**In-line hardness testing line: product brief**

**Who needs it and why**
- Makers of aluminium and steel billets who must prove the hardness of every part. Today they carry samples to a laboratory.
- The line conveys parts, cleans a test spot on each, tests it and passes it on as good or bad.

**Parts**
- Cylinders 200 mm in diameter and blocks 200 mm square, 40 to 205 mm high (one height per batch), up to 50 kg.
- They arrive up to 15 mm off the line's middle.

**Performance**
- Remove 1 mm of skin; the whole indent lies on the cleaned spot.
- Test force 196 to 29,430 N, 10 mm ball, ISO 6506. Other indenters have the standard 6.35 mm shank.
- Part held down during the test with up to 19.6 kN.
- One part a minute, with 15 s under load.
- Conveying must not disturb a reading.
- Samples up to 380 mm high can be tested by hand.

**Site**
- Fills a gap of 7,340 mm between two conveyors that carry at 1,074 mm. Their frames may hold our ends.
- A foundation 480 mm high crosses the line from 1.3 to 1.9 m after the infeed end.
- Elsewhere, except at the tester, 800 mm stays clear under the line for trolleys.
- At most 1.3 m across, storage open.
- No piece brought in exceeds 3 m or 600 kg.
- Dry hall, IP20; 400 V three-phase, 3.2 kW; air at 6 bar. The customer's cell has a light barrier.
- EN 619 for the conveyor.
- Storage for 100 kg of reference blocks and tools.

**Business**
- 12 lines a year. Upper-middle price: cost matters, but less than trusted readings.
- We have machining, sheet metal, welding and assembly shops, and suppliers for castings, forgings, mouldings, printed plastics, extrusions, electronics and standard drives.

## Design

**What the 49 kN asks for**

The test force and the hold-down force act together: 29.43 + 19.61 = 49 kN between head and anvil. That sizes the tester. The conveyor is sized by 50 kg parts at 250 mm spacing, with hardly any floor to stand on.

I compare two tester frames. A closed frame with a column on each side of the line is stiffer, but it puts a column where the operator loads tall samples. A C-frame leaves the front open and bends more. I take the C-frame and measure depth between the ram's fork and the head, whose nose is clamped on the part, so the frame's stretch stays out of the reading. The stand is grey iron, sand cast: at twelve a year a pattern is affordable, and ribs and channel come in one piece.

One servo could both clamp and indent, but then the clamping force would change with the test force. I use two drives. The feed moves the whole head on a 50 x 5 ball screw: 2.39 N·m x 20 x 2π / 0.005 m x 0.85 = 51 kN, only 4% above the need. Its thrust bearing is rated 108 kN static. The screw stands 395 mm behind the test axis and the carriages 212 mm apart, so each of the four carries 49 x 395 / 212 / 2 = 46 kN of 105 static.

The ram has its own 32 x 5 screw: 0.64 N·m x 50 x 2π / 0.005 m x 0.81 = 32.5 kN. Its load cell reads to 30 kN and is safe to 45, above the drive's 36 kN peak. Dead weights would need a large lever system to cover the range of 150 to 1.

Indenter and lens share a swivel that turns 24 degrees. Its pivot lies 4 mm before the test axis, so a hardened land of 7 x 38 mm stands under the fork's roof and takes the force directly: 29,430 / 266 = 111 MPa. Shaft and stepper carry none of it.

**Rollers that leave room for an anvil**

The usual rule of three rollers under a 200 mm part means a pitch near 67 mm. With 60 mm rollers that is about 110 rollers, with gaps of 7 mm and no place for an anvil. I choose 108 mm rollers at 152.4 mm: 48 of them, with gaps of 44.4 mm. A 38 mm anvil stands in one gap, 3.2 mm from each roller. Two guided air cylinders, 1,500 N together, hold up that pair of rollers; vented, they let it down by 5 mm, which sets the part on the anvil.

The price is that a part sometimes rests on one roller alone. An acetal glide in each gap, 1 mm below the rollers, stops it tipping. Low shoes under the cutter and under the ball centre each part within 1 mm, from up to 19 mm off.

Four 24 V drum motors drive the zones, and elastic ribbed belts link the other rollers. Each motor gives 12 N·m, or 222 N at the roller's surface. Up to twelve 50 kg parts in the longest zone weigh 5.9 kN. Glides carry about a quarter of that on average; with a friction of 0.2, and rolling drag added, a start needs roughly 21 N·m. That is above the rated torque and leaves only 3 N·m below the 24 N·m peak to speed the parts up, so a full zone must start gently. It must be tested; if torque or the belts' grip falls short, the zone needs a second drum motor.

**A conveyor without legs**

Trolleys pass beneath, so the conveyor hangs from what stands there anyway: the portal on the foundation and the tester near the outfeed. The ends overhang by 1.7 and 1.4 m. Fixing the rails to the tester would carry roller vibration into the reading. They rest on its table through six rubber-metal bushes, with 4 mm between bearers and table, and the rollers stand still during a test.

Each rail is a 60 x 40 x 5 mm hollow section in S355. The parts run nearer the rear rail, which takes 58% of their weight. Its full infeed overhang gives 1.41 N/mm x 1,691² / 2 = 2.0 kN·m, about 160 MPa. Three welded modules of about 2.45 m meet the 3 m limit; two would be 3.7 m long. Fishplates 590 mm long lie inside the rails at the splices. I estimate 750 N·m there while the line fills, which is 193 MPa at the plate's threaded holes. That holds only with the infeed end screwed to the neighbour; free, it would bring over 1 kN·m. Axle holes are drilled in line after welding.

**Cleaning the spot**

Grinding spreads dust, and a traversing cutter needs another axis. A 20 mm spot facer plunges once. At 0.03 mm a turn it needs 314 mm² x 0.03 mm x 2,000 N/mm² / 2π = 3.0 N·m in aluminium and 6.4 in steel; the spindle is rated 3.5, with 10.5 at peak, and a plunge takes less than a second. Aluminium is cut at 6,000 rpm and steel at 3,000, to stay within the site's supply; the material is set with the batch. A sprung foot holds the part, and its shroud leads chips to suction.

The crossbeam moves 270 mm on two rails and two ball screws, belted to one brake motor, because a single screw at one post would cock a beam guided 816 mm apart. The drive is rated 9 kN for a moving mass below 100 kg. Rail seats are milled after the portal is welded, since welding would leave them out of plane.

**Making twelve a year**

Sheet and plate are laser cut and bent, and frames are welded from sawn sections. Force-carrying plates are milled C45. The ram, fork and swivel are 42CrMo4, hardened where they slide or bear. The head carrier is cast in ductile iron. Head covers are printed in nylon powder, because moulds would never pay; the column's edgings are routed ABS. Motors, screws, guides, load cells, optics and controls are bought.

Six cables reach the head through an energy chain of 65 mm radius, nine times the thickest cable. The load cells' leads pass other grips than the motor's. At the portal, 400 V and 24 V leave the far post by separate connectors, and the crossbeam's leads and suction hose hang in loops long enough for its stroke.

**Putting it up**

The tester is built on its cabinet first. The drawers are screwed to their slides through the inner walls, from the empty electrics bay; then covers close the openings and the electrics plate goes in. The outfeed module goes over the table, and the others are spliced on, resting on trestles. The portal is run over the conveyor, jacked level, grouted and anchored; then the hangers take the load, and both ends are screwed to their neighbours. Station rollers lift out of open slots with their belt, and the cabinet's electrics are reached from behind.

**Check against the brief**

- Part sizes: met. The cutter comes down to 26 mm above the rollers, so parts of 40 mm are within reach. The beam clears waiting parts of the same height by 34 mm, so heights must not be mixed.
- 50 kg: met for strength of the frame; the drum motors' starting torque and the roller belts' grip are to be tested.
- Off-centre arrival: met, 19 mm.
- 1 mm of skin: met on torque and stroke. A part that stops 6 mm late under the cutter has its rear edge 4.4 mm past the roller's crest. The edge still lies on the roller's flank, 4.4² / 108 = 0.2 mm lower, so the spot slopes by 0.2 mm in 152; to be tested.
- Indent on the spot: sideways error is 2 mm at most. A 6 mm indent leaves 6 mm for stopping error along the line, to be tested.
- Test and holding forces: met by the ram, 32.5 kN for 29.43. The feed is not shown, as its 4% rests on an assumed efficiency; its thrust must be measured, and the gearing raised if it falls short. At 196 N, ISO 6506 allows an error of 1%, or 2 N: 0.007% of the 30 kN cell's range, which such cells seldom hold. A second, smaller cell must be added, or this one's error there proven. ISO 6506 calibration is to be tested.
- Indenter shank: met, 6.35 mm.
- One part a minute: about 40 s worked out from the axis speeds, plus image reading; to be tested.
- Good or bad: open. The panel PC measures the indent, but how the result follows each part to the next conveyor must be agreed with the buyer.
- Undisturbed reading: to be tested, also while the neighbouring conveyors run, since both ends are screwed to their frames. The belt guard passes the tester's plastic edging by only 1 mm and must be checked on site.
- Tall samples: met, 422 mm before the upper limit switch trips.
- Gap and height: met, 7,335 mm long and 1,074 mm high unloaded. A full outfeed end would sag by about 7 mm if free, so it must be screwed to its neighbour too.
- Foundation: met; the feet stand 1.37 to 1.82 m after the infeed end.
- Clear height: met. The rungs are 962 mm up; I estimate 20 mm of sag between the stations and 39 mm at a free infeed end. That end is screwed to the neighbour, by the M8 threads in its rail caps.
- Width: met, 1,155 mm with drawers open.
- Delivery: length met, 2.46 m of 3. Mass is not shown: I estimate up to 580 kg for the tester with cabinet, too near the 600 allowed, and 460 for the portal; to be weighed. The drawers must travel apart if it is over.
- Supply: met for air, at 6 bar; not yet for the 3.2 kW at 400 V. At 6,000 rpm a cut in steel takes 6.4 N·m x 628 rad/s = 4.0 kW at the spindle for under half a second, more than the site gives. So steel is cut at 3,000 rpm, which takes 6.4 N·m x 314 rad/s = 2.0 kW and a third of a second longer. Lift, drum motors and tester can add 1.0 kW, which leaves only 0.2 for the losses of the spindle's motor and drive, probably too little. So the control must keep the drum motors and the tester's drives at rest during a cut, and the line's draw must be measured. The 400 V line cabinet is separate and still to be designed.
- IP20: met on the tester's cabinet; the line cabinet has yet to follow. Openings in the inner walls, for reaching the drawers' screws, lead into the electrics bay. They are 60 x 20 mm where IP20 must keep out 12.5, and left open they would let a finger reach mains terminals with a drawer out. Twelve steel covers of 88 x 30 mm close them from the bay's side, with 5 mm of overlap above and below and 14 at the ends. Each is held by two screws, so only a tool removes it.
- EN 619: guard fingers stand 4 mm from the rollers; the assessment is still to be done. Automatic running relies on the customer's light barrier.
- Storage: met, six drawers of 25 kg.
- Price: not costed.

**Open points**

The model below doesn't have the 400 V line cabinet yet. The lift's inverter, the spindle's drive, the drum motors' 24 V supply and their stop circuits have to be laid out and housed to IP20; this holds up the release.

design.py (build123d, millimetres) builds the pieces and their assembly, and ends with product, the parts list, where each made piece names the folder of its shop programs. Its other words: bodies: what moves as one, the first standing still; joins: how the copies of a body hold; joints: a tree, each at 0 in the pose drawn; stops: copies that meet at the end of a range; couples: gears, screws, belts and cables; springs: their two ends; cables: drawn only; order: each copy with the way it comes from, and how far; show: about six seconds of the product at work; stands: false if it is held, hung or bolted down; mounted: what a wall, door or bench holds; slings: cloth or cord fast to two bodies; carries: the load of its use; yearly: how many are made in a year; spec: the ratings, loads, sizes and flows of such a product; drives: what moves each axis; tools: tool points with their payload. Part 1 of 6:

FILE: design.py
"""In-line hardness testing line: C-frame tester on its drawer cabinet, roller conveyor and milling portal."""

from contextlib import contextmanager
from functools import cache
from math import acos, atan2, cos, degrees, dist, radians, sin, sqrt, tan

from build123d import *


X, Y, Z = Vector(1, 0, 0), Vector(0, 1, 0), Vector(0, 0, 1)
CUT, KEEP = Mode.SUBTRACT, Mode.INTERSECT
SIDES = (1, -1)


def mirrored(*points):
    """The points, and their images in x = 0."""
    return [(s * p[0], *p[1:]) for p in points for s in SIDES]


def corners(a, b, *rest):
    return [(s * a, t * b, *rest) for s in SIDES for t in SIDES]


def circle_of(pcd, count, *rest, start=None):
    start = 180 / count if start is None else start
    return [(pcd / 2 * cos(radians(start + 360 * k / count)), pcd / 2 * sin(radians(start + 360 * k / count)), *rest) for k in range(count)]


# ISO metric screws
PITCH = {3: 0.5, 4: 0.7, 5: 0.8, 6: 1, 8: 1.25, 10: 1.5, 12: 1.75, 20: 2.5}
CLEARANCE = {3: 3.4, 4: 4.5, 5: 5.5, 6: 6.6, 8: 9, 10: 11, 12: 13.5}
COUNTERBORE = {3: 6.5, 4: 8, 5: 10, 6: 11, 8: 15, 10: 18, 12: 20}
CAP_HEAD = {3: (5.5, 2.5), 4: (7, 3), 5: (8.5, 4), 6: (10, 5), 8: (13, 6), 10: (16, 8), 12: (18, 10)}  # across, key
BUTTON_HEAD = {4: (7.6, 2.2, 2.5), 5: (9.5, 2.75, 3), 6: (10.5, 3.3, 4), 10: (17.5, 5.5, 6)}  # across, high, key

# Cabinet. The test axis is x = y = 0.
CABINET_TOP, CABINET_HALF, CABINET_BACK = 700, 420, 600
FOOT_HALF, FOOT_FRONT, FOOT_CORNER = 140, -120, 14
BASE_Z, BASE_T, TOP_T, WALL_T = 22, 12, 10, 3
WALL_Z = (BASE_Z + BASE_T, CABINET_TOP - TOP_T)
WALL_X, WALL_FRONT = 400, 45
DRAWER_HEIGHT, DRAWER_PITCH, DRAWER_T, DRAWER_TRAVEL = 194, 197, 1.5, 400
DRAWER_Z = [212 + DRAWER_PITCH * k for k in range(3)]
DRAWER_FRONT = ((FOOT_HALF + 3, -12), (CABINET_HALF, 12))  # swept back toward the outside
GRIP_MOUTH, GRIP_RADIUS, GRIP_REACH = 46, 36, 95
RIB_T, RIB_WIDTH, RIB_TONGUE = 3, 15, (9, 80)  # the tongue's width, and its length along the tray
SKIN_RELIEF, CORNER_CAP = (404, DRAWER_HEIGHT / 2 - 6), (26, 14, 5)
RUNNER_T, RUNNER_LENGTH, RUNNER_FRONT, RUNNER_HOLES = 12.7, 500, 62, (40, 460)
TRAY_X = (FOOT_HALF + WALL_X - WALL_T) / 2
TRAY_HALF, TRAY_Y, TRAY_Z = TRAY_X - FOOT_HALF - RUNNER_T, (50, 575), (-85, 50)
HATCH_Z, HATCH_COVER, HATCH_SCREWS = TRAY_Z[1] + 12, (44, 15, 1.5), mirrored((37, 0))  # the inner walls' openings, above the drawers' middles; half sizes and thickness of their covers
FEET = mirrored((100, -85), (360, 85), (360, 560))
RIM_X, RIM_T, RIM_SCREWS = (390, 416), 5, (40, 310, 580)
MAT_T, MAT_PITCH = 3, (56, 44)

# Electrics, in the cabinet's centre bay and facing its back
BAY_Y, BAY_HALF, BAY_Z, BAY_T, BAY_BAR = 470, 125, (42, 640), 2, (10, 20)
DIN_Z, DIN_SCREW_X, PORT_Y, PORT_Z = (220, 385, 555), 112, CABINET_BACK - 2, 89
PORTS = {"Mains inlet": (-92, 24, 14), "Port module": (-16, 40, 14), "Light barrier socket": (52, 9, 9), "Line stop socket": (78, 9, 9), "Air inlet": (110, 7, 7)}  # x, half width, half height
EARTH_AT, CABINET_EARTH = Vector(-60, BAY_Y + 22, BAY_Z[0] + BAY_T), (560, 130)
BAY_WAYS, BUTTON_WAY = [(64, 128), (100, 128)], (0, -94)  # leads and hoses pass the plate and rise into the foot
SERVICE_HALF, SERVICE_T, SERVICE_SCREWS = 162, 1.5, [(150, z) for z in (-290, 0, 290)]  # z from the walls' middle

# Stand and what it carries, z from the cabinet's top
STAND_HALF, STAND_FRONT, SEAT_Z, SEAT_BACK = 130, -70, 230, 240
COLUMN_FACE, COLUMN_BACK, COLUMN_TOP = 385, 620, 1070
COLUMN_FLANGE, COLUMN_WALL, KNEE_R = 30, 20, 40
NECK_BACK, NECK_Z = 535, (740, 860)  # the column narrows before the feed motor, above the lower carriages' travel
CHANNEL_HALF, WEB_T, CAST_STOCK, DRAFT, CAST_FILLET = 57, 16, 5, 1.1, 4
STAND_BOLTS, STAND_PINS = mirrored((100, -30), (100, 578)), mirrored((100, 230))
RAIL_SEAT_Z, RAIL_SHOULDER = 269, 4
STAND_CLAMPS = [(0, 70), (120, 70), (250, 70), (250, 160), (450, 70), (560, 150), (560, 300), (470, 420), (470, 620), (470, 860), (470, 980)]  # y, z
CLAMP_HOLE = 6.6  # holes by which a large piece is screwed to the milling table
TABLE_CLAMPS, TOP_CLAMPS, SLIDE_CLAMPS = mirrored((55, -50), (55, 90), (55, 255)), mirrored((95, 365), (50, 455), (45, 505)), mirrored((38, 60), (38, 190), (38, 320), (90, 45))
TABLE_HALF, TABLE_T, TABLE_BACK = 162, 25, 250
TABLE_TOP = SEAT_Z + TABLE_T
TABLE_BOLTS, ANVIL_PINS = mirrored((66, -20), (100, 135), (100, 195)), [(12, 25), (-12, -25)]
SHROUD_T, SHROUD_SCREWS = 1.5, [(100, 212), (225, 212)]
PLATE_HALF, PLATE_BOTTOM, PLATE_T, PLATE_SCREWS = 124, 143, 2, mirrored((115, 244))
BUTTON_Z, BUTTON_X, BUTTON_HOLE, COLLAR_T = 228, 80, 22.5, 0.8  # IEC 60947-5-1 panel hole
KEY_AT = (FOOT_HALF, 40, 140)
THROAT, EDGING_X, EDGING_BACK, TESTER_HEIGHT = 255, 160, 345, 1200
EDGING_SCREWS, BAR_PEGS = [(398, z) for z in (120, 480, 780, 1010)], [(285, 1185), (325, 1185)]
BAR_BOTTOM, WING_T, SLEEVE_D, BRACKET_GRIP = 1169, 10, 9, 20
COVER_HALF, COVER_BACK, COVER_TOP, COVER_T, COVER_CORNER = 152, 640, 1157, 3, 45
COVER_SCREWS = [(356, z) for z in (280, 660, 1040)]
GROMMETS = {10: 4, 12: 6, 20: 15, 22: 4, 25: 6}  # hole: wall
CABLE_WAY_D, GRIP_LANE, WEB_WAY = 22, 4, (578, 650)
FLOOR_WAY_D, FLOOR_WAYS = 25, [(92, 500), (92, 545)]  # down into the cabinet on either side: the motors' cables, the signals

# Head feed
TEST_HEIGHT, NOSE_Z, SCREW_LEAD = 425, 1450, 5
GUIDE_35 = dict(series="RG", width=34, rail=30, high=55, block=(70, 124), holes=50, screw=8, length=35, thread=12, sink=12, pitch=40)  # 105 kN static
GUIDE_25 = dict(series="HG", width=23, rail=22, high=40, block=(48, 84), holes=35, screw=6, length=30, thread=8, sink=9, pitch=60)
GUIDE_X, CARRIAGE_Z, STOP_T = 90, (-20, 192), 20
FEED_Y, FEED_MOTOR_Y, PLATE_FLOOR = 395, 588, 12
FEED_BEARING = dict(name="30 heavy", bore=30, outside=100, wide=38, inner=52, pcd=80, bolts=8, screw=8, length=40)  # 108 kN static
FORCE_BEARING = dict(name="30", bore=30, outside=80, wide=28, inner=46, pcd=63, bolts=6, screw=6, length=30)  # 64 kN static
LIFT_BEARING = dict(name="20", bore=20, outside=68, wide=28, inner=34, pcd=53, bolts=4, screw=6, length=30)
TOP_BOLTS, TOP_PINS = mirrored((85, 425), (85, 465), (85, 505)), mirrored((112, 465))
FEED_SWITCHES, FEED_SWITCH_X, LIMIT_LENGTH = [(433, 304), (433, 813)], 49.5, 60  # they see the nut bracket 3 before each buffer
FEED_GEARBOX = dict(d=80, pilot=56, pcd=70, shaft=20, long=75, motor=140, plugs=90, plate=(53, 40), slots=corners(47, 20))
FORCE_GEARBOX = dict(d=60, pilot=40, pcd=52, shaft=14, long=78, motor=105, plugs=0, plate=(41.5, 30), slots=corners(36, 17))
CHAIN_R, CHAIN_OUTSIDE, CHAIN_INSIDE = 65, (62, 24), (50, 18)  # energy chain: 9 diameters of its thickest cable
CHAIN_Y = (COLUMN_BACK - COLUMN_WALL - CHAIN_OUTSIDE[1] / 2 - 2 * CHAIN_R, COLUMN_BACK - COLUMN_WALL - CHAIN_OUTSIDE[1] / 2)  # moving leg, fixed leg
CHAIN_ENDS, CHAIN_LINK, CHAIN_FLOOR, CHAIN_SCREW_X = (-10, 590), 30, 7, 14  # its ends' heights on the head and on the stand
SHIELD_HALF, SHIELD_T, SHIELD_Y, SHIELD_Z, CELL_WAY = 32, 3, 372, (110, 142), (-15, 28)  # the chain's bracket keeps the cables off the screw
TAKE_UP, PULLEY_SEAT = 3, 20  # a motor's plate slides to tension the belt
BELT_WIDTH, BELT_T, PULLEY_WIDTH = 25, 2, 29
PULLEY_D = {18: 55.5, 36: 112.8, 24: 37, 48: 75.2}  # teeth: diameter over them; the first two are AT10, the others have a pitch of 5

# Head, z from the face of the jaws
SLIDE_Y, SLIDE_HALF, SLIDE_BOTTOM = (300, 330), 125, -80
FLANGE_Y, FLANGE_Z, HEAD_HALF = 270, (48, 349), 115
FLANGE_BOLTS = mirrored(*[(100, z) for z in (77, 122, 277, 323)])
WELL_BOLTS = mirrored((24, FLANGE_BOLTS[0][1]))  # in the motor's well: they keep the flange's lower edge shut under the test force
WELL_SEAT = (42, 89, 8.5)  # their milled seat: half width, top, corner
HEAD_CABLE_WAYS, FLANGE_PINS = mirrored((30, 125)), mirrored((90, 198))
BRACKET_HALF, BRACKET_Z, BRACKET_STEP, BRACKET_BOLTS = 48, (-70, 20), 4, mirrored((28, -52), (28, 0))
RING_CELL, RING_SEAT, FEED_NUT_BOLTS = (52, 80, 21), 5.5, 33  # bore, outside, height
FEED_NUT_PLAY = 0.5  # over the ring cell while the head hangs, so that the shoulder screws never clamp the cell
HOOD_FRONT, HOOD_BACK, HOOD_Z, HOOD_T, RECESS = -80, 46, (113, 390), 5, 3
FIELD_SINK, FIELD_SEAM = 1, 7  # a side's fields lie a little sunk, within a groove as deep as the recess
HOOD_FULLNESS = 2.4  # 2 would be an ellipse
HUMP_HALF, HUMP_Y, HUMP_TOP, HUMP_LEAN = 48, (-24, 190), 422, 20
ARM_HALF, ARM_END = (104, 121), 298  # the arm steps in behind the barrel, and widens to cover the flange
SCALLOP, SCALLOP_Y = (38, 15), 272  # half axes and centre
HOOD_SCREWS, ARM_SCREWS, BOSS_FLOOR = [(56, 8)], [(56, 78), (56, 124)], 5  # from above, into the drive plate
ARM_PEGS, ARM_TONGUE = [(285, 100), (285, 300)], (200, 330)  # in the flange's sides, and behind the hood's lip
CARRIER_HALF, CARRIER_FRONT, CARRIER_TOP, CHAMBER = 64, -58, 308, (43, 44)
DRIVE_TOP = CARRIER_TOP + FORCE_BEARING["wide"] + PLATE_FLOOR
DRIVE_BOLTS, DRIVE_PINS, FORCE_MOTOR_Y = mirrored((46, -38), (48, 52), (53, 150)), mirrored((53, 100)), 134
RAM_D, RAM_Z, RAM_FLOOR, RAM_RANGE = 80, (208, 280), 11, [-12, 3]
RAM_KEY, RAM_KEY_Z, KEYWAY_DEPTH, KEY_PLAY = (16, 10, 22), 240, 5, 0.12  # diameter, across its flats, length
BUSH_D, BUSH_Z, BUSH_LIP, GREASE_Z = 90, (212, 264), (96, 4), 256
CUP_D, CUP_FLOOR = 94, 5
FORCE_NUT = (50, 78, 65)  # body, flange, bolt circle
CELL_Z, CELL_PCD, FORK_BOLTS = (183, 208), 26, corners(12, 24)
PIVOT_Z, FORK_HALF, FORK_GAP, FORK_FRONT, FORK_ROOF = 145, 34, 20, 32, 25
OVER_CENTRE, LAND_WIDTH = 4, 7  # the pivot lies before the test axis, on which the swivel's land bears under the fork's roof
PIVOT_D, PIVOT_SEAT, PIVOT_BUSH, PIVOT_PLAY = 20, 23, 10, 0.03  # wrapped plain bushes 20 x 23 x 10 to ISO 3547, on an f7 shaft
LENS_ANGLE, BARREL_R, FACET, SWIVEL_HALF, UNIT_HOLES = 24, 24, 58, 19, 12.5
STOP_R, STOP_PIN, STOP_TRACK, TRACK_PLAY = 19.5, 5, 3.5, 0.3
HOLDER_LENGTH, HOLDER_BOLT, SHANK_D, INDENTER_LENGTH, GRUB_X = 57, 13.5, 6.35, 24, 14
RMS_THREAD = (20.32, 0.706)  # microscope objective thread, ISO 8038
SCALE, READER, READER_SCREWS, READER_GAP = (12, 33, 2), (30, 18, 12), mirrored((10, 160)), 1
READER_SEAT = -(FORK_FRONT + SCALE[2] + READER_GAP + READER[2])
RAM_SWITCHES = [(0, RAM_Z[0] + end - way * 3) for end, way in zip(RAM_RANGE, (-1, 1))]  # they see the ram's lower edge 3 before each stop
RAM_SWITCH_Y, SWITCH_LENGTH = -RAM_D / 2 - 0.3, 22
SWITCH_PITCH = 0.5  # the M4 x 0.5 barrel of a miniature inductive switch
NOSE_TIP, NOSE_CORNERS = (30, 27), (14, 7)  # half width and half depth of the tip; the corners' facets at shoulder and tip
NOSE_SLOT, NOSE_POCKET = (15, 62), (22, 50)  # half width and height
NOSE_WINDOW, NOSE_FLUTE = ((-34, -10), (64, 100)), ((32, 54), (72, 104))
NOSE_HALF, NOSE_BACK, NOSE_SHOULDER, NOSE_BOLTS, NOSE_PINS = 55, 100, 68, corners(44, 44), [(50, 26), (-50, -26)]
JAW_X, JAW_HALF, JAW_HEIGHT, JAW_BOLT, JAW_ROOT, JAW_FLANGE = 20.5, (6, 21), 24, 11, 1, (4, 5)  # the flange: how far it stands out, and its height
BOARD_SIZE, BOARD_T, BOARD_HOLES, BOARD_AT, BOARD_GAP = (90, 70), 1.6, corners(40, 30), (125, 220), 6
BOARD_INLET, BOARD_SOCKETS = (36, 0), [(-28, 12 * k - 24) for k in range(5)]

# Display, on the column's right side
DISPLAY_AT, DISPLAY_LEAN = Vector(362, 162, 1468), 30
DISPLAY_SIZE, DISPLAY_DEPTH, BEZEL_T, SCREEN = (244, 166), 40, 8, (178, 130)
PANEL_SIZE, VESA, BEZEL_SCREWS = (204, 146), corners(37.5, 37.5), corners(112, 72)  # VESA 75
KNUCKLE, KNUCKLE_R, KNUCKLE_X, CRADLE_T, POST_X, POST_HALF = (-102, -36), 17, (-82, 58), 10, 22, 16
ARM_PIVOT, JOINT_R, LUG_T, BRACKET_PLATE = Vector(200, 334, 1336), 18, 22, (12, (-23, 5), (-40, 16))  # the plate's thickness, and its y and z from the pivot
LINK_LENGTH, LINK_ANGLE, LINK_T, ARM_T, ARM_WIDTH = 52, -52, 16, 15, 22
ARM_BLOCK, BLOCK_Z, BLOCK_SCREWS, LEVER_SINK = (30, 20), (1298, 1342), (4, 20), 10  # half sizes; the screws' x from its middle
SWING_RANGE, ELBOW_RANGE, SWIVEL_RANGE, TILT_RANGE = [0, 50], [0, 30], [-45, 30], [-61, 113]
ARM_PIN, POST_PIN, PIN_OUT = (6, 14, 12), (5, 12, 10), 4  # stop pins: diameter, length, distance from the axis
DISPLAY_LEAD, DISPLAY_WAY = (430, 590), (-80, -50)  # cable holes in the rear cover and in the shell
BRACKET_SCREWS = [(ARM_PIVOT.Y + sum(BRACKET_PLATE[1]) / 2, ARM_PIVOT.Z + z - CABINET_TOP) for z in (-31, 6)]

# Conveyor
ROLLER_D, ROLLER_WALL, TUBE_SEAT, ROLLER_PITCH, AXLE_Z = 108, 3.6, 102, 152.4, 1020
ROLLERS, STATION = range(-38, 10), (-1, 0)
ZONES = {-29: range(-38, -20), -11: range(-20, -1), 0: STATION, 5: range(1, 10)}  # drum motor: its rollers
ROLLER_TOP = AXLE_Z + ROLLER_D / 2
RAIL_WIDTH, RAIL_HEIGHT, RAIL_WALL, RAIL_CORNER = 40, 60, 5, 7.5  # EN 10210, hot finished
LINE_Y, SPAN = -44, 256  # the rear rail just clears the column
AXLE_FLOAT = 4  # an axle is screwed to the rear rail and floats in the front one, which welding may set 3 in or out
AXLE_PLAY = 0.2  # in the rails' holes, which are drilled in line after welding
RAIL_Y = {1: LINE_Y + SPAN + RAIL_WIDTH / 2, -1: LINE_Y - SPAN - AXLE_FLOAT - RAIL_WIDTH / 2}
RAIL_BOTTOM, LINE_X = AXLE_Z - RAIL_HEIGHT / 2, (ROLLERS[0] * ROLLER_PITCH, (ROLLERS[-1] + 1) * ROLLER_PITCH)
# Three modules of 16 rollers. Long fishplates carry the rails' bending across the splices, also while the line fills or runs empty.
SPLICE_GAPS, SPLICE_OFFSET = (-22, -6), 12
SPLICE_X = [k * ROLLER_PITCH + SPLICE_OFFSET for k in SPLICE_GAPS]
MODULE_X = {"infeed": (LINE_X[0], SPLICE_X[0]), "middle": tuple(SPLICE_X), "outfeed": (SPLICE_X[1], LINE_X[1])}
FISHPLATE, FISH_SCREWS = (295, 15, 20), (-272, -30, 30, 272)  # half length, thickness, half height
ROLLER_HALF, STATION_SPAN, HEAD_LENGTH, HUB_FLANGE, HUB_SEAT = 241, 243, 26, 3, 19
TRACK_D, TRACKS, TRACK_WIDTH, ROLLER_BELT = 60, (7, 19), 10.6, (9.4, 3.3)
GROOVES, GROOVE_PITCH, GROOVE_ANGLE, GROOVE_DEPTH, GROOVE_ROOT = 4, 2.34, 40, 2.2, 0.5  # ISO 9982 profile PJ
GUARD_X, GUARD_SCREWS = [LINE_X[0] + ROLLER_PITCH * (8 * k + 4) for k in range(6)], [ROLLER_PITCH * k for k in (-3.5, 0, 3.5)]
GUARD_T, GUARD_Z, GUARD_TIPS, GUARD_SCREW_Z, AXLE_FLATS, FORK_T = 2, (10, 36), 163, 18, 17, 6  # heights from the axles
PLUG_D, PLUG_T, PLUG_SHANK, PLUG_THREAD, PLUG_REACH = 42, 5, 16, 18, RAIL_WIDTH + 2 * AXLE_FLOAT - 1
LEAD_Z, LEAD_OFFSET, LEAD_EXIT = AXLE_Z - 15, -60, (-28 * ROLLER_PITCH, AXLE_Z - 8)  # leads in the rear rail
ROLLER_BEARING = (20, 28.6, 47, 14)  # 6204
GAPS, GUIDE_GAP = [k for k in ROLLERS[1:] if abs(k) > 1], -28  # a rung joins the rails in each gap; this one lies under the spindle
RUNG_T, RUNG_Z, RUNG_END, RUNG_KNEE = 6, (962, 982), (998, 1018, 1042), -200  # it passes under the belts, and leaves a finger 25 to the rollers
GLIDE_D, GLIDE_HIGH, GLIDE_STEM, GLIDE_DROP = 12, 5, (3, 8), 1  # a part is too short for three rollers: a glide in each gap keeps it from tipping
HORN_HALF, HORN_TOP = 7, ROLLER_TOP - GLIDE_DROP - GLIDE_HIGH
SHOE_X, SHOE_WIDTH, SHOE_T, SHOE_LEAD, SHOE_PLAY = (-110, 60), 44, 6, (70, 18), 1  # a pair of shoes centres each part under the spindle and under the ball
SHOE_Z, SHOE_PAD, SHOE_SCREWS = ROLLER_TOP + 2, (8, 18, 10), (-9, 9)
NIP_GAP = 4  # EN 619: what stands beside a driven roller keeps within 5 of it
SETTING, SETTING_WASHER = 3, (8.4, 23, 4)  # shoes and hangers are set by this much either way, in wide holes
EYE_Z = ROLLER_TOP + 15  # every beam that stops a part lies under the lowest part that the cutter reaches
END_T, END_BOLTS = 10, (-14, 14)
BEARER_T, BEARER_GAP, BEARER_Z = 20, 4, (908, RAIL_BOTTOM - 10)  # the bearers touch the table only through rubber bushes
BEARER_X, BEARER_BOLTS = TABLE_HALF + BEARER_GAP + BEARER_T / 2, [(y, SEAT_Z + 12) for y in (-58, -6, 190)]
RUBBER_BUSH, BUSH_LENGTHS = (12.2, 18, 40), (40, 36)  # bore, sleeve and outside; of the sleeve and of the outside
LIFT_STROKE, ANVIL_TOP, ANVIL, ANVIL_SLOT = 5, ROLLER_TOP - 3, (19, 45), (5, 40)
ANVIL_GLIDES = ANVIL[1] + 2 + HORN_HALF
CYLINDER_X, CYLINDER_RODS, CYLINDER_BOLTS = 112, (-38, 0, 38), corners(15, 49)
CRADLE_Z, CHEEK_T, MEMBER_T = CABINET_TOP + TABLE_TOP + LIFT_STROKE + 1, 6, 6
CRADLE_TOP, STATION_REACH = AXLE_Z, STATION_SPAN + CHEEK_T
PART_EYE, EYE_SIZE, EYE_SCREWS, EYE_LEAD = (-142, EYE_Z - CABINET_TOP), (20, 44, 16), ((0, -14), (0, 14)), (430, EYE_Z - CABINET_TOP)  # on the left edging
PART_SIZE, PART_HEIGHT = 200, 205
SHOE_Y = PART_SIZE / 2 + SHOE_PLAY + SHOE_WIDTH / 2 + 3  # its pad's middle
FEED_RANGE = [ANVIL_TOP - NOSE_Z, ANVIL_TOP + TEST_HEIGHT - NOSE_Z]
GUIDE_Z = [NOSE_Z - CABINET_TOP + z + travel + way * GUIDE_35["block"][1] / 2 for z, travel, way in zip(CARRIAGE_Z, FEED_RANGE, (-1, 1))]

# Portal, x from the posts' front and z from its foundation, a raised step of the hall's floor
PORTAL_AT = Vector(-4020, 0, 480)
POST, POST_WALL, POST_Y, POST_TOP = (180, 140), 6, 430, 1354
POST_INNER, POST_OUTER = POST_Y - POST[1] / 2, POST_Y + POST[1] / 2
SOLE_X, SOLE_WIDTH, SOLE_T, HEEL_TOP, HEEL_T = (-410, 40), 166, 12, 190, 15
ANCHOR_X = (SOLE_X[0] + 22, SOLE_X[1] - 20)
SIDE_BAR, SIDE_BAR_T, SIDE_BAR_Z = ((-470, -150), 45), 15, (190, 1186)
DECK_Z, DECK_T, DECK_BACK, CAP_T, CLIP_T = 1216, 15, -447, 6, 2
FACE_X, FACE_T, FACE_BOTTOM, WINDOW = -15, 8, 875, (87, (890, 1197))
TOP_HOOD_X, TOP_HOOD_Z, TOP_HOOD_T, TOP_HOOD_SCREWS = -215, 1420, 2, (-380, 0, 380)
BACK_GUARD_HALF, BACK_GUARD_LIP = 400, 20
LIFT_RANGE, LIFT_GUIDE_Y, LIFT_CARRIAGE_Z = [-240, 30], 408, (817, 1086)
LIFT_GUIDE_Z = [z + travel + way * GUIDE_25["block"][1] / 2 for z, travel, way in zip(LIFT_CARRIAGE_Z, LIFT_RANGE, (-1, 1))]
LIFT_SCREW, LIFT_DRIVE_X, LIFT_NUT_BOLTS, LIFT_MOTOR_BOLTS = (-347, 455), -140, corners(28, 16), corners(30, 72)
KNOB_AT = Vector(-27, 0, 98)  # on the far pedestal
PEDESTAL_TOP, LIFT_BELT_Z, ENCODER_PCD = 385, (1275, 1306), 100
TAIL_SHOULDER = (26, 4)  # a lift screw ends in a k5 seat for a 6204, under a shoulder for its inner ring alone
TAIL_FLOAT = 3  # that bearing's outer ring slides so far either way in the pedestal
LIFT_SPAN = Vector(LIFT_SCREW[0] - LIFT_DRIVE_X, LIFT_SCREW[1]).normalized()
IDLER_D, IDLER_WAY, IDLER_ALONG = 40, LIFT_SPAN.cross(Z), 170
IDLER_PRESS, IDLER_TAKE_UP = 48, 8  # pressed so far in, it takes up the 10 by which the belt is longer than its straight path
IDLER_OFF = (PULLEY_D[48] + IDLER_D) / 2 + BELT_T - IDLER_PRESS
IDLER_AT = X * LIFT_DRIVE_X + LIFT_SPAN * IDLER_ALONG + IDLER_WAY * IDLER_OFF
SEAT_T, SEAT_STOCK, RAIL_PAD_HALF, CARRIAGE_PAD_HALF = 10, 2, 20, 50  # pads that are milled after welding
UPRIGHT_X, UPRIGHT_Z, END_PLATE_T = (-280, -POST[0] - 2 * SEAT_T - GUIDE_25["high"]), (775, 1128), 10
BEAM_X, BEAM_Z = (-400, -280), (895, 1055)
BEAM_HALF = POST_OUTER - END_PLATE_T
SPINDLE_X, SPINDLE_D, SPINDLE_Z, CUTTER_D, CUTTER_Z = -225, 80, (925, 1150), 20, 860
MOUNT_Z, MOUNT_HALF, MOUNT_FRONT, MOUNT_BOLTS, MOUNT_CLAMPS = (950, 1010), 114, -160, [(y, z) for y in (-103, 103) for z in (965, 995)], (965, 995)
CLAMP_Z, CLAMP_T, CLAMP_ROD_Y, CLAMP_ROD_D, CLAMP_STROKE = 845, 12, 70, 11.94, 22
CLAMP_SPRING = dict(wire=3, outer=25, active_coils=12, free_length=110, fitted_length=MOUNT_Z[0] - CLAMP_Z - CLAMP_T)
SHROUD, PIPE_D, PIPE_ANGLE, PIPE_START, PIPE_LENGTH = (88.9, 3, 70), 25, 60, 39, 100  # outside, wall, height
PIPE_WAY, PIPE_Z = Vector(cos(radians(PIPE_ANGLE)), sin(radians(PIPE_ANGLE))), 17  # above the clamp foot
TOUCH_X, TOUCH_SINK, FLAG_T = -22, 6, 2  # from the far clamp rod
HANGER_X, HANGER_HOLES, HANGER_T, PAD = -90, (-30, 30), {1: 12, -1: 8}, (50, 12, 12)
HANGER_Y, HANGER_ROWS, HANGER_Z = POST_INNER - PAD[2], (455, 405), RAIL_BOTTOM - PAD[2] - PORTAL_AT.Z
HANGER_SEAT = {1: RAIL_Y[1], -1: -RAIL_Y[-1] - 9}  # under the rails
LIFT_SWITCHES = [(470, z + travel - way * 3) for z, travel, way in zip(UPRIGHT_Z, LIFT_RANGE, (-1, 1))]  # they see the carriage pad 3 before each buffer
CREEP = 30  # a part runs this far at 20 mm/s after the portal's sensor has seen its front
PORTAL_EYE = (SPINDLE_X + PART_SIZE / 2 - CREEP, EYE_Z - PORTAL_AT.Z)
PORTAL_STOPS = mirrored((330, 1255))  # y, z in the back of the top hood
HOOD_NOTCH, SLOT_COVER_SCREWS = (40, 120), [(-415, -19), (-415, 19)]
LEAD_CLIPS, LEAD_CLIP_EYE, LOOP_Z = [Vector(BEAM_X[1], y, 1025) for y in (145, 215)], Vector(8, 16, 0), 885  # power, signals
POST_EARTH, MOUNT_EARTH = Vector(-78, POST_OUTER, 225), Vector(-262, 50, MOUNT_Z[1])
POST_WAYS, ENCODER_WAYS, SPIGOT_AT = [(-90, 1150), (-90, 360), (-135, 1150)], [(-70, 60), (-70, 150)], (-360, 130)
HEIGHT_SENSOR, LIFT_MOTOR_AXIS = [(118, 1111), (118, 1163)], (74, 16)  # the motor's axis lies beside the gearbox's output
OVERHANG_X, OVERHANG_Z, OVERHANG_T, OVERHANG_TIP, SWITCH_PLATE_T = (-365, -267), (786, 820), 20, (-506, 750), 6
OVERHANG_Y, OVERHANG_SCREWS = 2 * POST_Y - BEAM_HALF - SWITCH_PLATE_T, [(x, sum(OVERHANG_Z) / 2) for x in (-345, -285)]
SOCKET_AT, SOCKET_SIZE, SOCKET_SCREWS = (-77.5, 298), (120, 55, 34), mirrored((47.5, 0))  # the 400 V leads end in a socket of their own
BOX_AT, BOX_SIZE, BOX_WALL, BOX_SEAT, BOX_RAIL_Z = (-POST[0] / 2, 425), (300, 150, 80), 2, 6, -15  # the junction box of the 24 V leads
BOX_WAYS, BOX_SCREWS, LID_SCREWS = [(x, 48) for x in (-54, -18, 18, 54)], corners(70, 64), corners(141, 66)
LINE_TERMINALS, LINE_SOCKET = (20, 180, 60, 48, 7), (44, -42, 20, 14)  # x, width, height, depth, slices; y, z, half width, half height


# ---------------------------------------------------------------- features

hole_table = []  # every drilled hole of the pieces built so far, for the shop


def span(size):
    return size if isinstance(size, (tuple, list)) else (-size, size)


def block(x, y, z, mode=Mode.ADD):
    """A box between limits; one number stands for plus and minus."""
    x, y, z = (sorted(span(v)) for v in (x, y, z))
    with Locations((x[0], y[0], z[0])):
        Box(x[1] - x[0], y[1] - y[0], z[1] - z[0], align=Align.MIN, mode=mode)


def rod(d, points, way, length, mode=Mode.ADD):
    with Locations(*[Plane(Vector(p), z_dir=way) for p in (points if isinstance(points, list) else [points])]):
        Cylinder(d / 2, length, align=(Align.CENTER, Align.CENTER, Align.MIN), mode=mode)


def outline(points):
    """A sketch through corners (u, v) or (u, v, radius)."""
    face = Face(Wire.make_polygon([p[:2] for p in points]))
    for u, v, radius in (p for p in points if len(p) > 2 and p[2]):
        face = face.fillet_2d(radius, [face.vertices().sort_by_distance((u, v, 0))[0]])
    return face


def oblong(u, v, radius=0):
    (u0, u1), (v0, v1) = span(u), span(v)
    return [(u0, v0, radius), (u1, v0, radius), (u1, v1, radius), (u0, v1, radius)]


def symmetric(half):
    return [*half, *[(-p[0], *p[1:]) for p in reversed(half) if p[0]]]


def prism(axis, limits, sketch, mode=Mode.ADD, taper=0):
    """Extrudes a sketch in (y, z), (x, z) or (x, y) along the axis, from the first limit to the second."""
    start, end = span(limits)
    plane, way = {"x": (Plane.YZ, X), "y": (Plane.XZ, Y), "z": (Plane.XY, Z)}[axis]
    face = Pos(way * start) * (plane * (outline(sketch) if isinstance(sketch, list) else sketch))
    way = way if end > start else -way
    extrude(face if face.normal_at().dot(way) > 0 else -face, amount=abs(end - start), taper=taper, mode=mode)


def turned(profile, mode=Mode.ADD):
    """Revolves corners (r, z) about the z axis."""
    revolve(Plane.XZ * outline(profile), Axis.Z, mode=mode)


def bent(path, thickness, radius):
    """The section of bent sheet that lies to the left of the path, with that inside radius, unless a corner (u, v, radius) has its own."""
    points, insides = [Vector(*p[:2]) for p in path], [(*p, radius)[2] for p in path]
    ways = [(b - a).normalized() for a, b in zip(points, points[1:])]
    right, left = [], []
    for p, r, a, b in zip(points, insides, [ways[0], *ways], [*ways, ways[-1]]):
        q, turn = p + Z.cross(a + b) * (thickness / (1 + a.dot(b))), a.cross(b).Z
        radii = (0, 0) if abs(turn) < 1e-6 else (r + thickness, r) if turn > 0 else (r, r + thickness)
        right.append((p.X, p.Y, radii[0]))
        left.append((q.X, q.Y, radii[1]))
    return right + left[::-1]


def box_section(axis, limits, u, v, wall, corner=None):
    """Hollow section, with the corners of EN 10219 if none is given."""
    corner = corner or 2 * wall
    prism(axis, limits, oblong(u, v, corner))
    prism(axis, limits, oblong(*[(a + wall, b - wall) for a, b in (span(u), span(v))], corner - wall), CUT)


def drilled(d, points, way, depth, **more):
    rod(d, list(points), way, depth, CUT)
    hole_table.extend(dict(d=d, at=Vector(p), way=way, depth=depth, **more) for p in points)


def reamed(d, points, way, depth):
    drilled(d, points, way, depth, ream=True)


def tapped(size, points, way, depth, through=False, pitch=None):
    pitch = pitch or PITCH[size]
    rod(size, list(points), way, depth, CUT)
    drilled(round((size - pitch) * 10) / 10, points, way, depth if through else depth + 3 * pitch, tap=size, pitch=pitch, tap_depth=depth, through=through)


def counterbored(size, points, way, depth, sink=None):
    drilled(CLEARANCE[size], points, way, depth)
    drilled(COUNTERBORE[size], points, way, sink or size + 0.5, flat=True)


def slotted(width, start, end, z, mode=CUT):
    """A slot, or a round-ended bar, between two centres in (x, y) and between the heights."""
    with BuildSketch() as slot:
        SlotCenterPoint((Vector(start) + Vector(end)) / 2, end, width)
    prism("z", z, slot.face(), mode)


def on_x(x, points):
    return [(x, y, z) for y, z in points]


def on_y(y, points):
    return [(x, y, z) for x, z in points]


def on_z(z, points):
    return [(x, y, z) for x, y in points]


def moved(points, u, v=0):
    return [(a + u, b + v) for a, b in points]


def roller_x(k):
    return (k + 0.5) * ROLLER_PITCH


def guide_holes(guide, ends):
    """Heights of a rail's screws, centred on its length."""
    count = int((ends[1] - ends[0] - 20) // guide["pitch"])
    return [sum(ends) / 2 + guide["pitch"] * (k - count / 2) for k in range(count + 1)]


def carriage_holes(guide, u, heights):
    return [p for s in SIDES for z in heights for p in moved(corners(guide["holes"] / 2, guide["holes"] / 2), s * u, z)]


def stop_holes(ends):
    return [ends[0] - STOP_T / 2, ends[1] + STOP_T / 2]


def drawer_front(x, behind=0):
    (x0, y0), (x1, y1) = DRAWER_FRONT
    return y0 + (y1 - y0) * (x - x0) / (x1 - x0) + behind * dist(*DRAWER_FRONT) / (x1 - x0)


# ---------------------------------------------------------------- cabinet

NOSE_PLAN = [(FOOT_HALF, FOOT_FRONT, FOOT_CORNER)]


def runner_holes():
    return [(RUNNER_FRONT + y, z) for y in RUNNER_HOLES for z in DRAWER_Z]


@cache
def make_cabinet_base():
    with BuildPart() as base:
        prism("z", (BASE_Z, WALL_Z[0]), symmetric([*NOSE_PLAN, (FOOT_HALF, WALL_FRONT), (WALL_X, WALL_FRONT), (WALL_X, CABINET_BACK, 6)]))
        prism("z", (BASE_Z, WALL_Z[0]), oblong((170, 330), (120, 520), 30), CUT)
        prism("z", (BASE_Z, WALL_Z[0]), oblong((-330, -170), (120, 520), 30), CUT)
        tapped(12, on_z(WALL_Z[0], FEET), -Z, BASE_T, through=True)
    return base.part


@cache
def make_cabinet_top():
    with BuildPart() as top:
        prism("z", (WALL_Z[1], CABINET_TOP), symmetric([*NOSE_PLAN, (FOOT_HALF, drawer_front(FOOT_HALF, 4)), (RIM_X[1], drawer_front(RIM_X[1], 4), 6), (RIM_X[1], CABINET_BACK, 3)]))
        drilled(CLEARANCE[12], on_z(CABINET_TOP, STAND_BOLTS), -Z, TOP_T)
        reamed(10, on_z(CABINET_TOP, STAND_PINS), -Z, TOP_T)
        drilled(FLOOR_WAY_D, on_z(CABINET_TOP, mirrored(*FLOOR_WAYS)), -Z, TOP_T)
        drilled(CABLE_WAY_D, on_z(CABINET_TOP, [BUTTON_WAY]), -Z, TOP_T)
        tapped(4, on_z(CABINET_TOP, mirrored(*[(RIM_X[1] - 8, y) for y in RIM_SCREWS])), -Z, TOP_T, through=True)
    return top.part


@cache
def make_centre_panel():
    with BuildPart() as panel:
        prism("z", WALL_Z, bent([(-FOOT_HALF, WALL_FRONT), (-FOOT_HALF, FOOT_FRONT), (FOOT_HALF, FOOT_FRONT), (FOOT_HALF, WALL_FRONT)], WALL_T, FOOT_CORNER - WALL_T))
    return panel.part


@cache
def make_inner_wall():
    with BuildPart() as wall:
        block(WALL_T / 2, (WALL_FRONT, CABINET_BACK - WALL_T), WALL_Z)
        drilled(CLEARANCE[4], on_x(WALL_T / 2, runner_holes()), -X, WALL_T)
        tapped(4, on_x(WALL_T / 2, [CABINET_EARTH]), -X, WALL_T, through=True)
        for y, z in runner_holes():
            prism("x", WALL_T / 2, oblong((y - 30, y + 30), (z + TRAY_Z[1] + 2, z + TRAY_Z[1] + 22), 6), CUT)  # reach to the tray's screws
            tapped(4, on_x(WALL_T / 2, moved(HATCH_SCREWS, y, z + HATCH_Z)), -X, WALL_T, through=True)
    return wall.part


@cache
def make_hatch_cover():
    """Origin on the inner wall, z into the electrics bay. It keeps fingers out of the bay when a drawer is out."""
    wide, high, thick = HATCH_COVER
    with BuildPart() as cover:
        prism("z", (0, thick), oblong(wide, high, 4))
        drilled(CLEARANCE[4], on_z(thick, HATCH_SCREWS), -Z, thick)
    return cover.part


@cache
def make_outer_wall():
    """Side and back in one; its holes are doubled, so that it serves upside down on the left."""
    middle = sum(WALL_Z) / 2
    with BuildPart() as wall:
        prism("z", (WALL_Z[1] - WALL_Z[0]) / 2, bent([(WALL_X, WALL_FRONT), (WALL_X, CABINET_BACK), (FOOT_HALF - WALL_T, CABINET_BACK)], WALL_T, WALL_T))
        drilled(CLEARANCE[4], [(WALL_X, y, s * (z - middle)) for y, z in runner_holes() for s in SIDES], -X, WALL_T)
        tapped(4, on_y(CABINET_BACK, SERVICE_SCREWS), -Y, WALL_T, through=True)
        for s in SIDES:
            prism("x", (WALL_X - WALL_T, WALL_X), oblong((455, 520), sorted((s * 250, s * 305)), 14), CUT)  # hand hole
    return wall.part


@cache
def make_kick_plate():
    with BuildPart() as plate:
        block((WALL_X - WALL_T - FOOT_HALF) / 2, (WALL_FRONT, WALL_FRONT + WALL_T), (WALL_Z[0], DRAWER_Z[0] - DRAWER_HEIGHT / 2 + 5))
    return plate.part


@cache
def make_drawer_skin():
    inner = DRAWER_FRONT[0][0]
    with BuildPart() as skin:
        prism("z", DRAWER_HEIGHT / 2, bent([*DRAWER_FRONT, (CABINET_HALF, CABINET_BACK)], DRAWER_T, 5))
        tip = inner + GRIP_REACH + GRIP_RADIUS
        prism("y", (-20, 20), [(inner - 5, -GRIP_MOUTH), (tip, -GRIP_RADIUS + 3, GRIP_RADIUS - 1), (tip, GRIP_RADIUS - 3, GRIP_RADIUS - 1), (inner - 5, GRIP_MOUTH)], CUT)
        (x, z), along = SKIN_RELIEF, Vector(DRAWER_FRONT[1]) - Vector(DRAWER_FRONT[0])
        rod(4, [(x, drawer_front(x), s * z) for s in SIDES], Z.cross(along).normalized(), DRAWER_T, CUT)
    return skin.part


@cache
def make_drawer_grip():
    """The finger recess behind the notch; it joins the skin to the tray."""
    limits, high = (DRAWER_FRONT[0][0] + 2, 340), TRAY_Z[1] - 2
    with BuildPart() as grip:
        prism("x", limits, bent([(-20, -high), (TRAY_Y[0], -high), (TRAY_Y[0], high), (-20, high)], DRAWER_T, DRAWER_T))
        prism("z", high, [*[(x, drawer_front(x, DRAWER_T)) for x in limits], (limits[1], -30), (limits[0], -30)], CUT)
    return grip.part


@cache
def make_wing_rib():
    """Two of them tie the skin's side wing round the corner to the grip and, by a tongue, to the tray's side wall."""
    start, side, back = 285, CABINET_HALF - DRAWER_T, CABINET_BACK - 4
    tray, root, tip = TRAY_X + TRAY_HALF, WALL_FRONT - 2, TRAY_Y[0] + RIB_TONGUE[1]
    with BuildPart() as rib:
        prism("z", RIB_T / 2, [*[(x, drawer_front(x, DRAWER_T)) for x in (start, side - 7)], (side, DRAWER_FRONT[1][1] + 8), (side, back), (side - RIB_WIDTH, back, 6),
                               (side - RIB_WIDTH, root, 3), (tray + RIB_TONGUE[0], root, 3), (tray + RIB_TONGUE[0], tip, 6), (tray, tip), (tray, root, 3), (start, root, 3)])
    return rib.part


@cache
def make_drawer_tray():
    (front, back), (floor, rim), relief = TRAY_Y, TRAY_Z, 2 * DRAWER_T + 0.5
    with BuildPart() as tray:
        prism("y", (front + relief, back - relief), bent([(-TRAY_HALF, rim), (-TRAY_HALF, floor), (TRAY_HALF, floor), (TRAY_HALF, rim)], DRAWER_T, DRAWER_T))
        prism("x", TRAY_HALF - relief - DRAWER_T, bent([(front, rim), (front, floor), (back, floor), (back, rim)], DRAWER_T, DRAWER_T))
        for s in SIDES:
            drilled(CLEARANCE[4], [(s * TRAY_HALF, RUNNER_FRONT + y, 0) for y in RUNNER_HOLES], -s * X, DRAWER_T)
    return tray.part


@cache
def make_rim_strip():
    with BuildPart() as strip:
        prism("z", RIM_T / 2, oblong(RIM_X, (drawer_front(RIM_X[1], 4), CABINET_BACK), 4))
        drilled(CLEARANCE[4], [(RIM_X[1] - 8, y, RIM_T / 2) for y in RIM_SCREWS], -Z, RIM_T)
    return strip.part


@cache
def make_mat():
    inner, outer = FOOT_HALF + 2, RIM_X[0] - 1
    with BuildPart() as mat:
        with BuildSketch(Plane.XY.offset(-MAT_T / 2)):
            add(outline([(inner, drawer_front(inner, 5)), (outer, drawer_front(outer, 5)), (outer, CABINET_BACK - 1), (EDGING_X + 2, CABINET_BACK - 1), (EDGING_X + 2, TABLE_BACK), (inner, TABLE_BACK)]))
            with Locations(*[(192 + MAT_PITCH[0] * (i + row % 2 / 2), 42 + MAT_PITCH[1] * row / 2) for row in range(25) for i in range(4 - row % 2)]):
                Polygon((-19, 0), (0, -14), (19, 0), (0, 14), align=None, mode=CUT)
        extrude(amount=MAT_T, dir=Z)
    return mat.part


@cache
def make_bay_bar():
    """Welded between the inner walls, behind a DIN rail."""
    with BuildPart() as bar:
        block(FOOT_HALF - WALL_T, (BAY_Y - BAY_BAR[0], BAY_Y), BAY_BAR[1] / 2)
        tapped(5, mirrored((DIN_SCREW_X, BAY_Y, 0)), -Y, BAY_BAR[0], through=True)
    return bar.part

@cache
def make_electrics_plate():
    low, top = BAY_Z
    with BuildPart() as plate:
        prism("x", BAY_HALF, bent([(BAY_Y, top), (BAY_Y, low), (PORT_Y, low), (PORT_Y, PORT_Z + 34)], BAY_T, BAY_T))
        for x, wide, high in PORTS.values():
            prism("y", (PORT_Y - BAY_T, PORT_Y), oblong((x - wide - 0.1, x + wide + 0.1), (PORT_Z - high - 0.1, PORT_Z + high + 0.1)), CUT)
        drilled(CLEARANCE[5], on_y(BAY_Y, mirrored(*[(DIN_SCREW_X, z) for z in DIN_Z])), Y, BAY_T)
        drilled(CABLE_WAY_D, on_y(BAY_Y, BAY_WAYS), Y, BAY_T)
        tapped(4, [EARTH_AT], -Z, BAY_T, through=True)
    return plate.part


@cache
def make_service_cover():
    """It shuts the centre bay; no cable passes it."""
    sheet = (CABINET_BACK, CABINET_BACK + SERVICE_T)
    with BuildPart() as cover:
        prism("y", sheet, oblong(SERVICE_HALF, WALL_Z, 5))
        prism("y", sheet, oblong(BAY_HALF - 3, (PORT_Z - 22, PORT_Z + 22), 5), CUT)
        for z in (*range(150, 220, 14), *range(590, 660, 14)):
            prism("y", sheet, oblong(100, (z, z + 5), 2), CUT)  # vents
        drilled(CLEARANCE[4], on_y(CABINET_BACK, moved(mirrored(*SERVICE_SCREWS), 0, sum(WALL_Z) / 2)), Y, SERVICE_T)
    return cover.part


# ---------------------------------------------------------------- stand

def stand_core(prints=0):
    """The channel for the feed screw and the energy chain, and the hollow of the foot."""
    top, bottom, front = COLUMN_TOP + CAST_STOCK + prints, -CAST_STOCK - prints, COLUMN_FACE - CAST_STOCK - prints
    back, neck, knee = COLUMN_BACK - COLUMN_WALL, NECK_BACK - COLUMN_WALL, COLUMN_FACE + COLUMN_FLANGE
    with BuildPart() as core:
        prism("x", CHANNEL_HALF, [(STAND_FRONT + 20, bottom), (back, bottom), (back, NECK_Z[0] - 6, 30), (neck, NECK_Z[1] - 6, 50), (neck, top), (front, top), (front, 300), (knee, 300, 10), (knee, SEAT_Z - 30, 30), (STAND_FRONT + 20, SEAT_Z - 30, 15)])
        sides = core.faces().filter_by(Axis.X).edges()
        fillet([e for e in sides if bottom + 1 < e.center().Z < top - 1 and (e.center().Y > front + 1 or e.center().Z < SEAT_Z)], CAST_FILLET)
    return core.part


def stand_blank():
    """The casting before it is cored: an L of two webs with flanges and ribs, drawn sideways from x = 0."""
    face, back, top, web = COLUMN_FACE - CAST_STOCK, COLUMN_BACK + CAST_STOCK, COLUMN_TOP + CAST_STOCK, CHANNEL_HALF + WEB_T
    side = [(STAND_FRONT, -CAST_STOCK), (back, -CAST_STOCK), (back, NECK_Z[0] - 7), (NECK_BACK, NECK_Z[1], 30), (NECK_BACK, top), (face, top), (face, 278), (COLUMN_FACE + 3, 268), (COLUMN_FACE + 3, SEAT_Z - 6, KNEE_R),
            (SEAT_BACK + 12, SEAT_Z - 6), (SEAT_BACK, SEAT_Z + CAST_STOCK), (STAND_FRONT, SEAT_Z + CAST_STOCK)]
    front, rear, neck, ceiling = COLUMN_FACE + COLUMN_FLANGE, COLUMN_BACK - COLUMN_WALL, NECK_BACK - COLUMN_WALL, COLUMN_TOP - 42
    pockets = [*[oblong(y, (24, 196), 16) for y in ((STAND_FRONT + 22, 150), (168, COLUMN_FACE + 6), (front, rear))], *[oblong((front, rear), z, 12) for z in ((SEAT_Z - 6, 470), (488, NECK_Z[0] - 10))],
               [(front, NECK_Z[0] + 8, 12), (rear - 10, NECK_Z[0] + 8, 12), (neck, NECK_Z[1] - 6, 30), (neck, ceiling, 12), (front, ceiling, 12)]]
    with BuildPart() as blank:
        prism("x", (0, STAND_HALF), side, taper=DRAFT)
        for pocket in pockets:
            with BuildPart(mode=CUT) as room:
                prism("x", (STAND_HALF, web), pocket, taper=2)
                fillet(room.faces().sort_by(Axis.X)[0].edges(), CAST_FILLET)
        prism("x", (STAND_HALF, CYLINDER_X - 28), oblong((STAND_FRONT - 30, 68), (165, SEAT_Z + 30), 12), CUT, taper=2)  # room for the lift cylinder
        for y, z in SHROUD_SCREWS:
            prism("x", (STAND_HALF, FOOT_HALF - SHROUD_T), oblong((y - 11, y + 11), (z - 11, z + 11), 6), taper=5)
        mirror(about=Plane.YZ)
    return blank.part


@cache
def make_stand():
    blank, core = stand_blank(), stand_core(10)
    with BuildPart() as stand:
        add(blank)
        add(core, mode=CUT)
        block(FOOT_HALF, (STAND_FRONT, COLUMN_BACK), (0, COLUMN_TOP), KEEP)
        block(FOOT_HALF, (STAND_FRONT, SEAT_BACK + 20), (SEAT_Z, SEAT_Z + 20), CUT)
        with BuildPart(mode=CUT):  # the rails' seats, with a shoulder for the master rail
            block(FOOT_HALF, (COLUMN_FACE - 10, COLUMN_FACE), (RAIL_SEAT_Z - 4, COLUMN_TOP))
            block((0, GUIDE_X - GUIDE_35["width"] / 2), (COLUMN_FACE - RAIL_SHOULDER, COLUMN_FACE), (0, COLUMN_TOP), CUT)
        reamed(10.02, on_z(0, STAND_PINS[:1]), Z, 12)
        drilled(10.5, on_z(0, STAND_PINS[1:]), Z, 12)  # this dowel only stops it turning
        tapped(12, on_z(0, STAND_BOLTS), Z, 26, through=True)
        tapped(12, on_z(SEAT_Z, TABLE_BOLTS), -Z, 20.5)
        tapped(12, on_z(COLUMN_TOP, TOP_BOLTS), -Z, 24)
        reamed(8, on_z(COLUMN_TOP, TOP_PINS), -Z, 16)
        tapped(8, on_y(COLUMN_FACE, mirrored(*[(GUIDE_X, z) for z in guide_holes(GUIDE_35, GUIDE_Z) + stop_holes(GUIDE_Z)])), Y, 19)
        drilled(CLEARANCE[4], mirrored((CHAIN_SCREW_X, COLUMN_BACK, CHAIN_ENDS[1] - CHAIN_LINK / 2)), -Y, COLUMN_WALL)
        drilled(FLOOR_WAY_D, on_z(0, mirrored(*FLOOR_WAYS)), Z, 26)
        tapped(12, on_x(CHANNEL_HALF + WEB_T, FEED_SWITCHES), -X, WEB_T, through=True, pitch=1)
        for s in SIDES:
            drilled(CLAMP_HOLE, on_x(s * (CHANNEL_HALF + WEB_T), STAND_CLAMPS), -s * X, WEB_T)
            drilled(CABLE_WAY_D, on_x(s * (CHANNEL_HALF + WEB_T), [WEB_WAY]), -s * X, WEB_T)
            tapped(6, on_x(s * STAND_HALF, EDGING_SCREWS), -s * X, 14)
            tapped(4, on_x(s * (FOOT_HALF - SHROUD_T), SHROUD_SCREWS), -s * X, 11)
    return stand.part


def bearing_holes(bearing, u=0, v=0):
    return moved(circle_of(bearing["pcd"], bearing["bolts"]), u, v)


def thrust_plate(bearing, gearbox, screw_y, motor_y):
    """Seats for a screw's flanged bearing and its motor plate, in a plate that stands on z = 0; the gearmotor comes out to the rear."""
    seat, top, (half, deep) = bearing["wide"], bearing["wide"] + PLATE_FLOOR, gearbox["plate"]
    rod(bearing["outside"], (0, screw_y, 0), Z, seat, CUT)
    rod(bearing["inner"] + 4, (0, screw_y, 0), Z, top, CUT)
    slotted(gearbox["d"] + 1, (0, motor_y - TAKE_UP), (0, motor_y + 60), (0, top))
    prism("z", (seat, top), oblong(half + 0.2, (motor_y - deep - 12, motor_y + 60), 8.5), CUT)
    tapped(bearing["screw"], on_z(top, bearing_holes(bearing, 0, screw_y)), -Z, PLATE_FLOOR, through=True)
    tapped(5, on_z(seat, moved(gearbox["slots"], 0, motor_y)), -Z, 11)


def motor_plate(gearbox):
    with BuildPart() as plate:
        prism("z", (0, PLATE_FLOOR), oblong(*gearbox["plate"], 5))
        rod(gearbox["pilot"], (0, 0, 0), Z, PLATE_FLOOR, CUT)
        for x, y in gearbox["slots"]:
            slotted(CLEARANCE[5], (x, y - TAKE_UP), (x, y + TAKE_UP), (0, PLATE_FLOOR))
        counterbored(5, circle_of(gearbox["pcd"], 4, PLATE_FLOOR), -Z, PLATE_FLOOR)
    return plate.part


@cache
def make_motor_plate():
    return motor_plate(FORCE_GEARBOX)


@cache
def make_feed_motor_plate():
    return motor_plate(FEED_GEARBOX)


@cache
def make_top_plate():
    top, (half, deep) = FEED_BEARING["wide"] + PLATE_FLOOR, FEED_GEARBOX["plate"]
    with BuildPart() as plate:
        prism("z", (0, top), symmetric([(SLIDE_HALF, SLIDE_Y[1] + 3, 8), (SLIDE_HALF, NECK_BACK, 8), (half + 13, FEED_MOTOR_Y + deep + 2, 5)]))
        thrust_plate(FEED_BEARING, FEED_GEARBOX, FEED_Y, FEED_MOTOR_Y)
        counterbored(12, on_z(top, TOP_BOLTS), -Z, top)
        reamed(8.02, on_z(top, TOP_PINS[:1]), -Z, top)
        drilled(8.3, on_z(top, TOP_PINS[1:]), -Z, top)  # the plate swings in line with the nut before it is screwed fast
        drilled(CLAMP_HOLE, on_z(top, TOP_CLAMPS), -Z, top)
    return plate.part


@cache
def make_slide():
    front, back = SLIDE_Y
    with BuildPart() as slide:
        prism("y", SLIDE_Y, oblong(SLIDE_HALF, (SLIDE_BOTTOM, FLANGE_Z[1]), 6))
        prism("y", (back - BRACKET_STEP, back), oblong(BRACKET_HALF + 7, (BRACKET_Z[0] - 0.05, BRACKET_Z[1] + 0.05), 6.5), CUT)  # takes the nut bracket's thrust
        counterbored(8, on_y(front, carriage_holes(GUIDE_35, GUIDE_X, CARRIAGE_Z)), Y, back - front, 10)
        counterbored(12, on_y(front, BRACKET_BOLTS), Y, back - front - BRACKET_STEP)
        tapped(12, on_y(front, FLANGE_BOLTS + WELL_BOLTS), Y, back - front, through=True)
        reamed(11.96, on_y(front, FLANGE_PINS), Y, 20)
        drilled(CABLE_WAY_D, on_y(front, HEAD_CABLE_WAYS), Y, back - front)
        drilled(CLAMP_HOLE, on_y(front, SLIDE_CLAMPS), Y, back - front)
    return slide.part


CHAIN_SCREWS = mirrored((CHAIN_SCREW_X, FEED_Y + BRACKET_HALF, CHAIN_ENDS[0] - CHAIN_LINK / 2))


@cache
def make_nut_bracket():
    front, top = SLIDE_Y[1] - BRACKET_STEP, BRACKET_Z[1]
    with BuildPart() as bracket:
        block(BRACKET_HALF, (front, FEED_Y + BRACKET_HALF), BRACKET_Z)
        rod(RING_CELL[0] + 2, (0, FEED_Y, top), -Z, top - BRACKET_Z[0], CUT)
        rod(RING_CELL[1] + 0.2, (0, FEED_Y, top), -Z, RING_SEAT, CUT)
        tapped(8, on_z(top, moved(corners(FEED_NUT_BOLTS, FEED_NUT_BOLTS), 0, FEED_Y)), -Z, 16)
        tapped(12, on_y(front, BRACKET_BOLTS), Y, 20)
        tapped(5, CHAIN_SCREWS, -Y, 12)
    return bracket.part


@cache
def make_chain_bracket():
    """It lies between the nut bracket and the energy chain; its wings stand between the cables and the screw."""
    back = FEED_Y + BRACKET_HALF + SHIELD_T
    with BuildPart() as bracket:
        prism("z", SHIELD_Z, bent([(SHIELD_HALF, SHIELD_Y), (SHIELD_HALF, back), (-SHIELD_HALF, back), (-SHIELD_HALF, SHIELD_Y)], SHIELD_T, SHIELD_T))
        block(SHIELD_HALF - 2 * SHIELD_T - 1, (back - SHIELD_T, back), (CHAIN_ENDS[0] - CHAIN_LINK, SHIELD_Z[0]))
        drilled(CLEARANCE[5], CHAIN_SCREWS, Y, SHIELD_T)
        drilled(10, on_y(back, [CELL_WAY]), -Y, SHIELD_T)
    return bracket.part


def cylinder_holes(points):
    return [p for s in SIDES for p in moved(points, s * CYLINDER_X)]


@cache
def make_table():
    with BuildPart() as table:
        prism("z", (SEAT_Z, TABLE_TOP), symmetric([(FOOT_HALF, FOOT_FRONT, 8), (TABLE_HALF, STAND_FRONT - 10, 8), (TABLE_HALF, TABLE_BACK, 4), (STAND_HALF - 2, TABLE_BACK, 11), (STAND_HALF - 2, SLIDE_Y[0], 4)]))
        prism("z", (SEAT_Z, BUTTON_Z + 18), oblong(105, (FOOT_FRONT - 20, STAND_FRONT - 2), 11), CUT)  # room for the buttons
        counterbored(12, on_z(TABLE_TOP, TABLE_BOLTS), -Z, TABLE_T)
        reamed(8.02, on_z(TABLE_TOP, ANVIL_PINS), -Z, TABLE_T)
        drilled(CLAMP_HOLE, on_z(TABLE_TOP, TABLE_CLAMPS), -Z, TABLE_T)
        counterbored(5, on_z(TABLE_TOP, cylinder_holes(CYLINDER_BOLTS)), -Z, TABLE_T)
        drilled(13, on_z(TABLE_TOP, cylinder_holes([(0, y) for y in CYLINDER_RODS])), -Z, TABLE_T)
        tapped(4, on_y(FOOT_FRONT, PLATE_SCREWS), Y, 10)
        for s in SIDES:
            tapped(12, on_x(s * TABLE_HALF, BEARER_BOLTS), -s * X, 18)
    return table.part


@cache
def make_anvil():
    """It stands astride the cradle's bar, between the lowering rollers, on two plug-in pins; it fits either way round."""
    with BuildPart() as anvil:
        block(*ANVIL, (0, ANVIL_TOP - CABINET_TOP - TABLE_TOP))
        block(ANVIL_SLOT[0], ANVIL[1], (0, ANVIL_SLOT[1]), CUT)
        reamed(8, on_z(0, ANVIL_PINS), Z, 20)
    return anvil.part
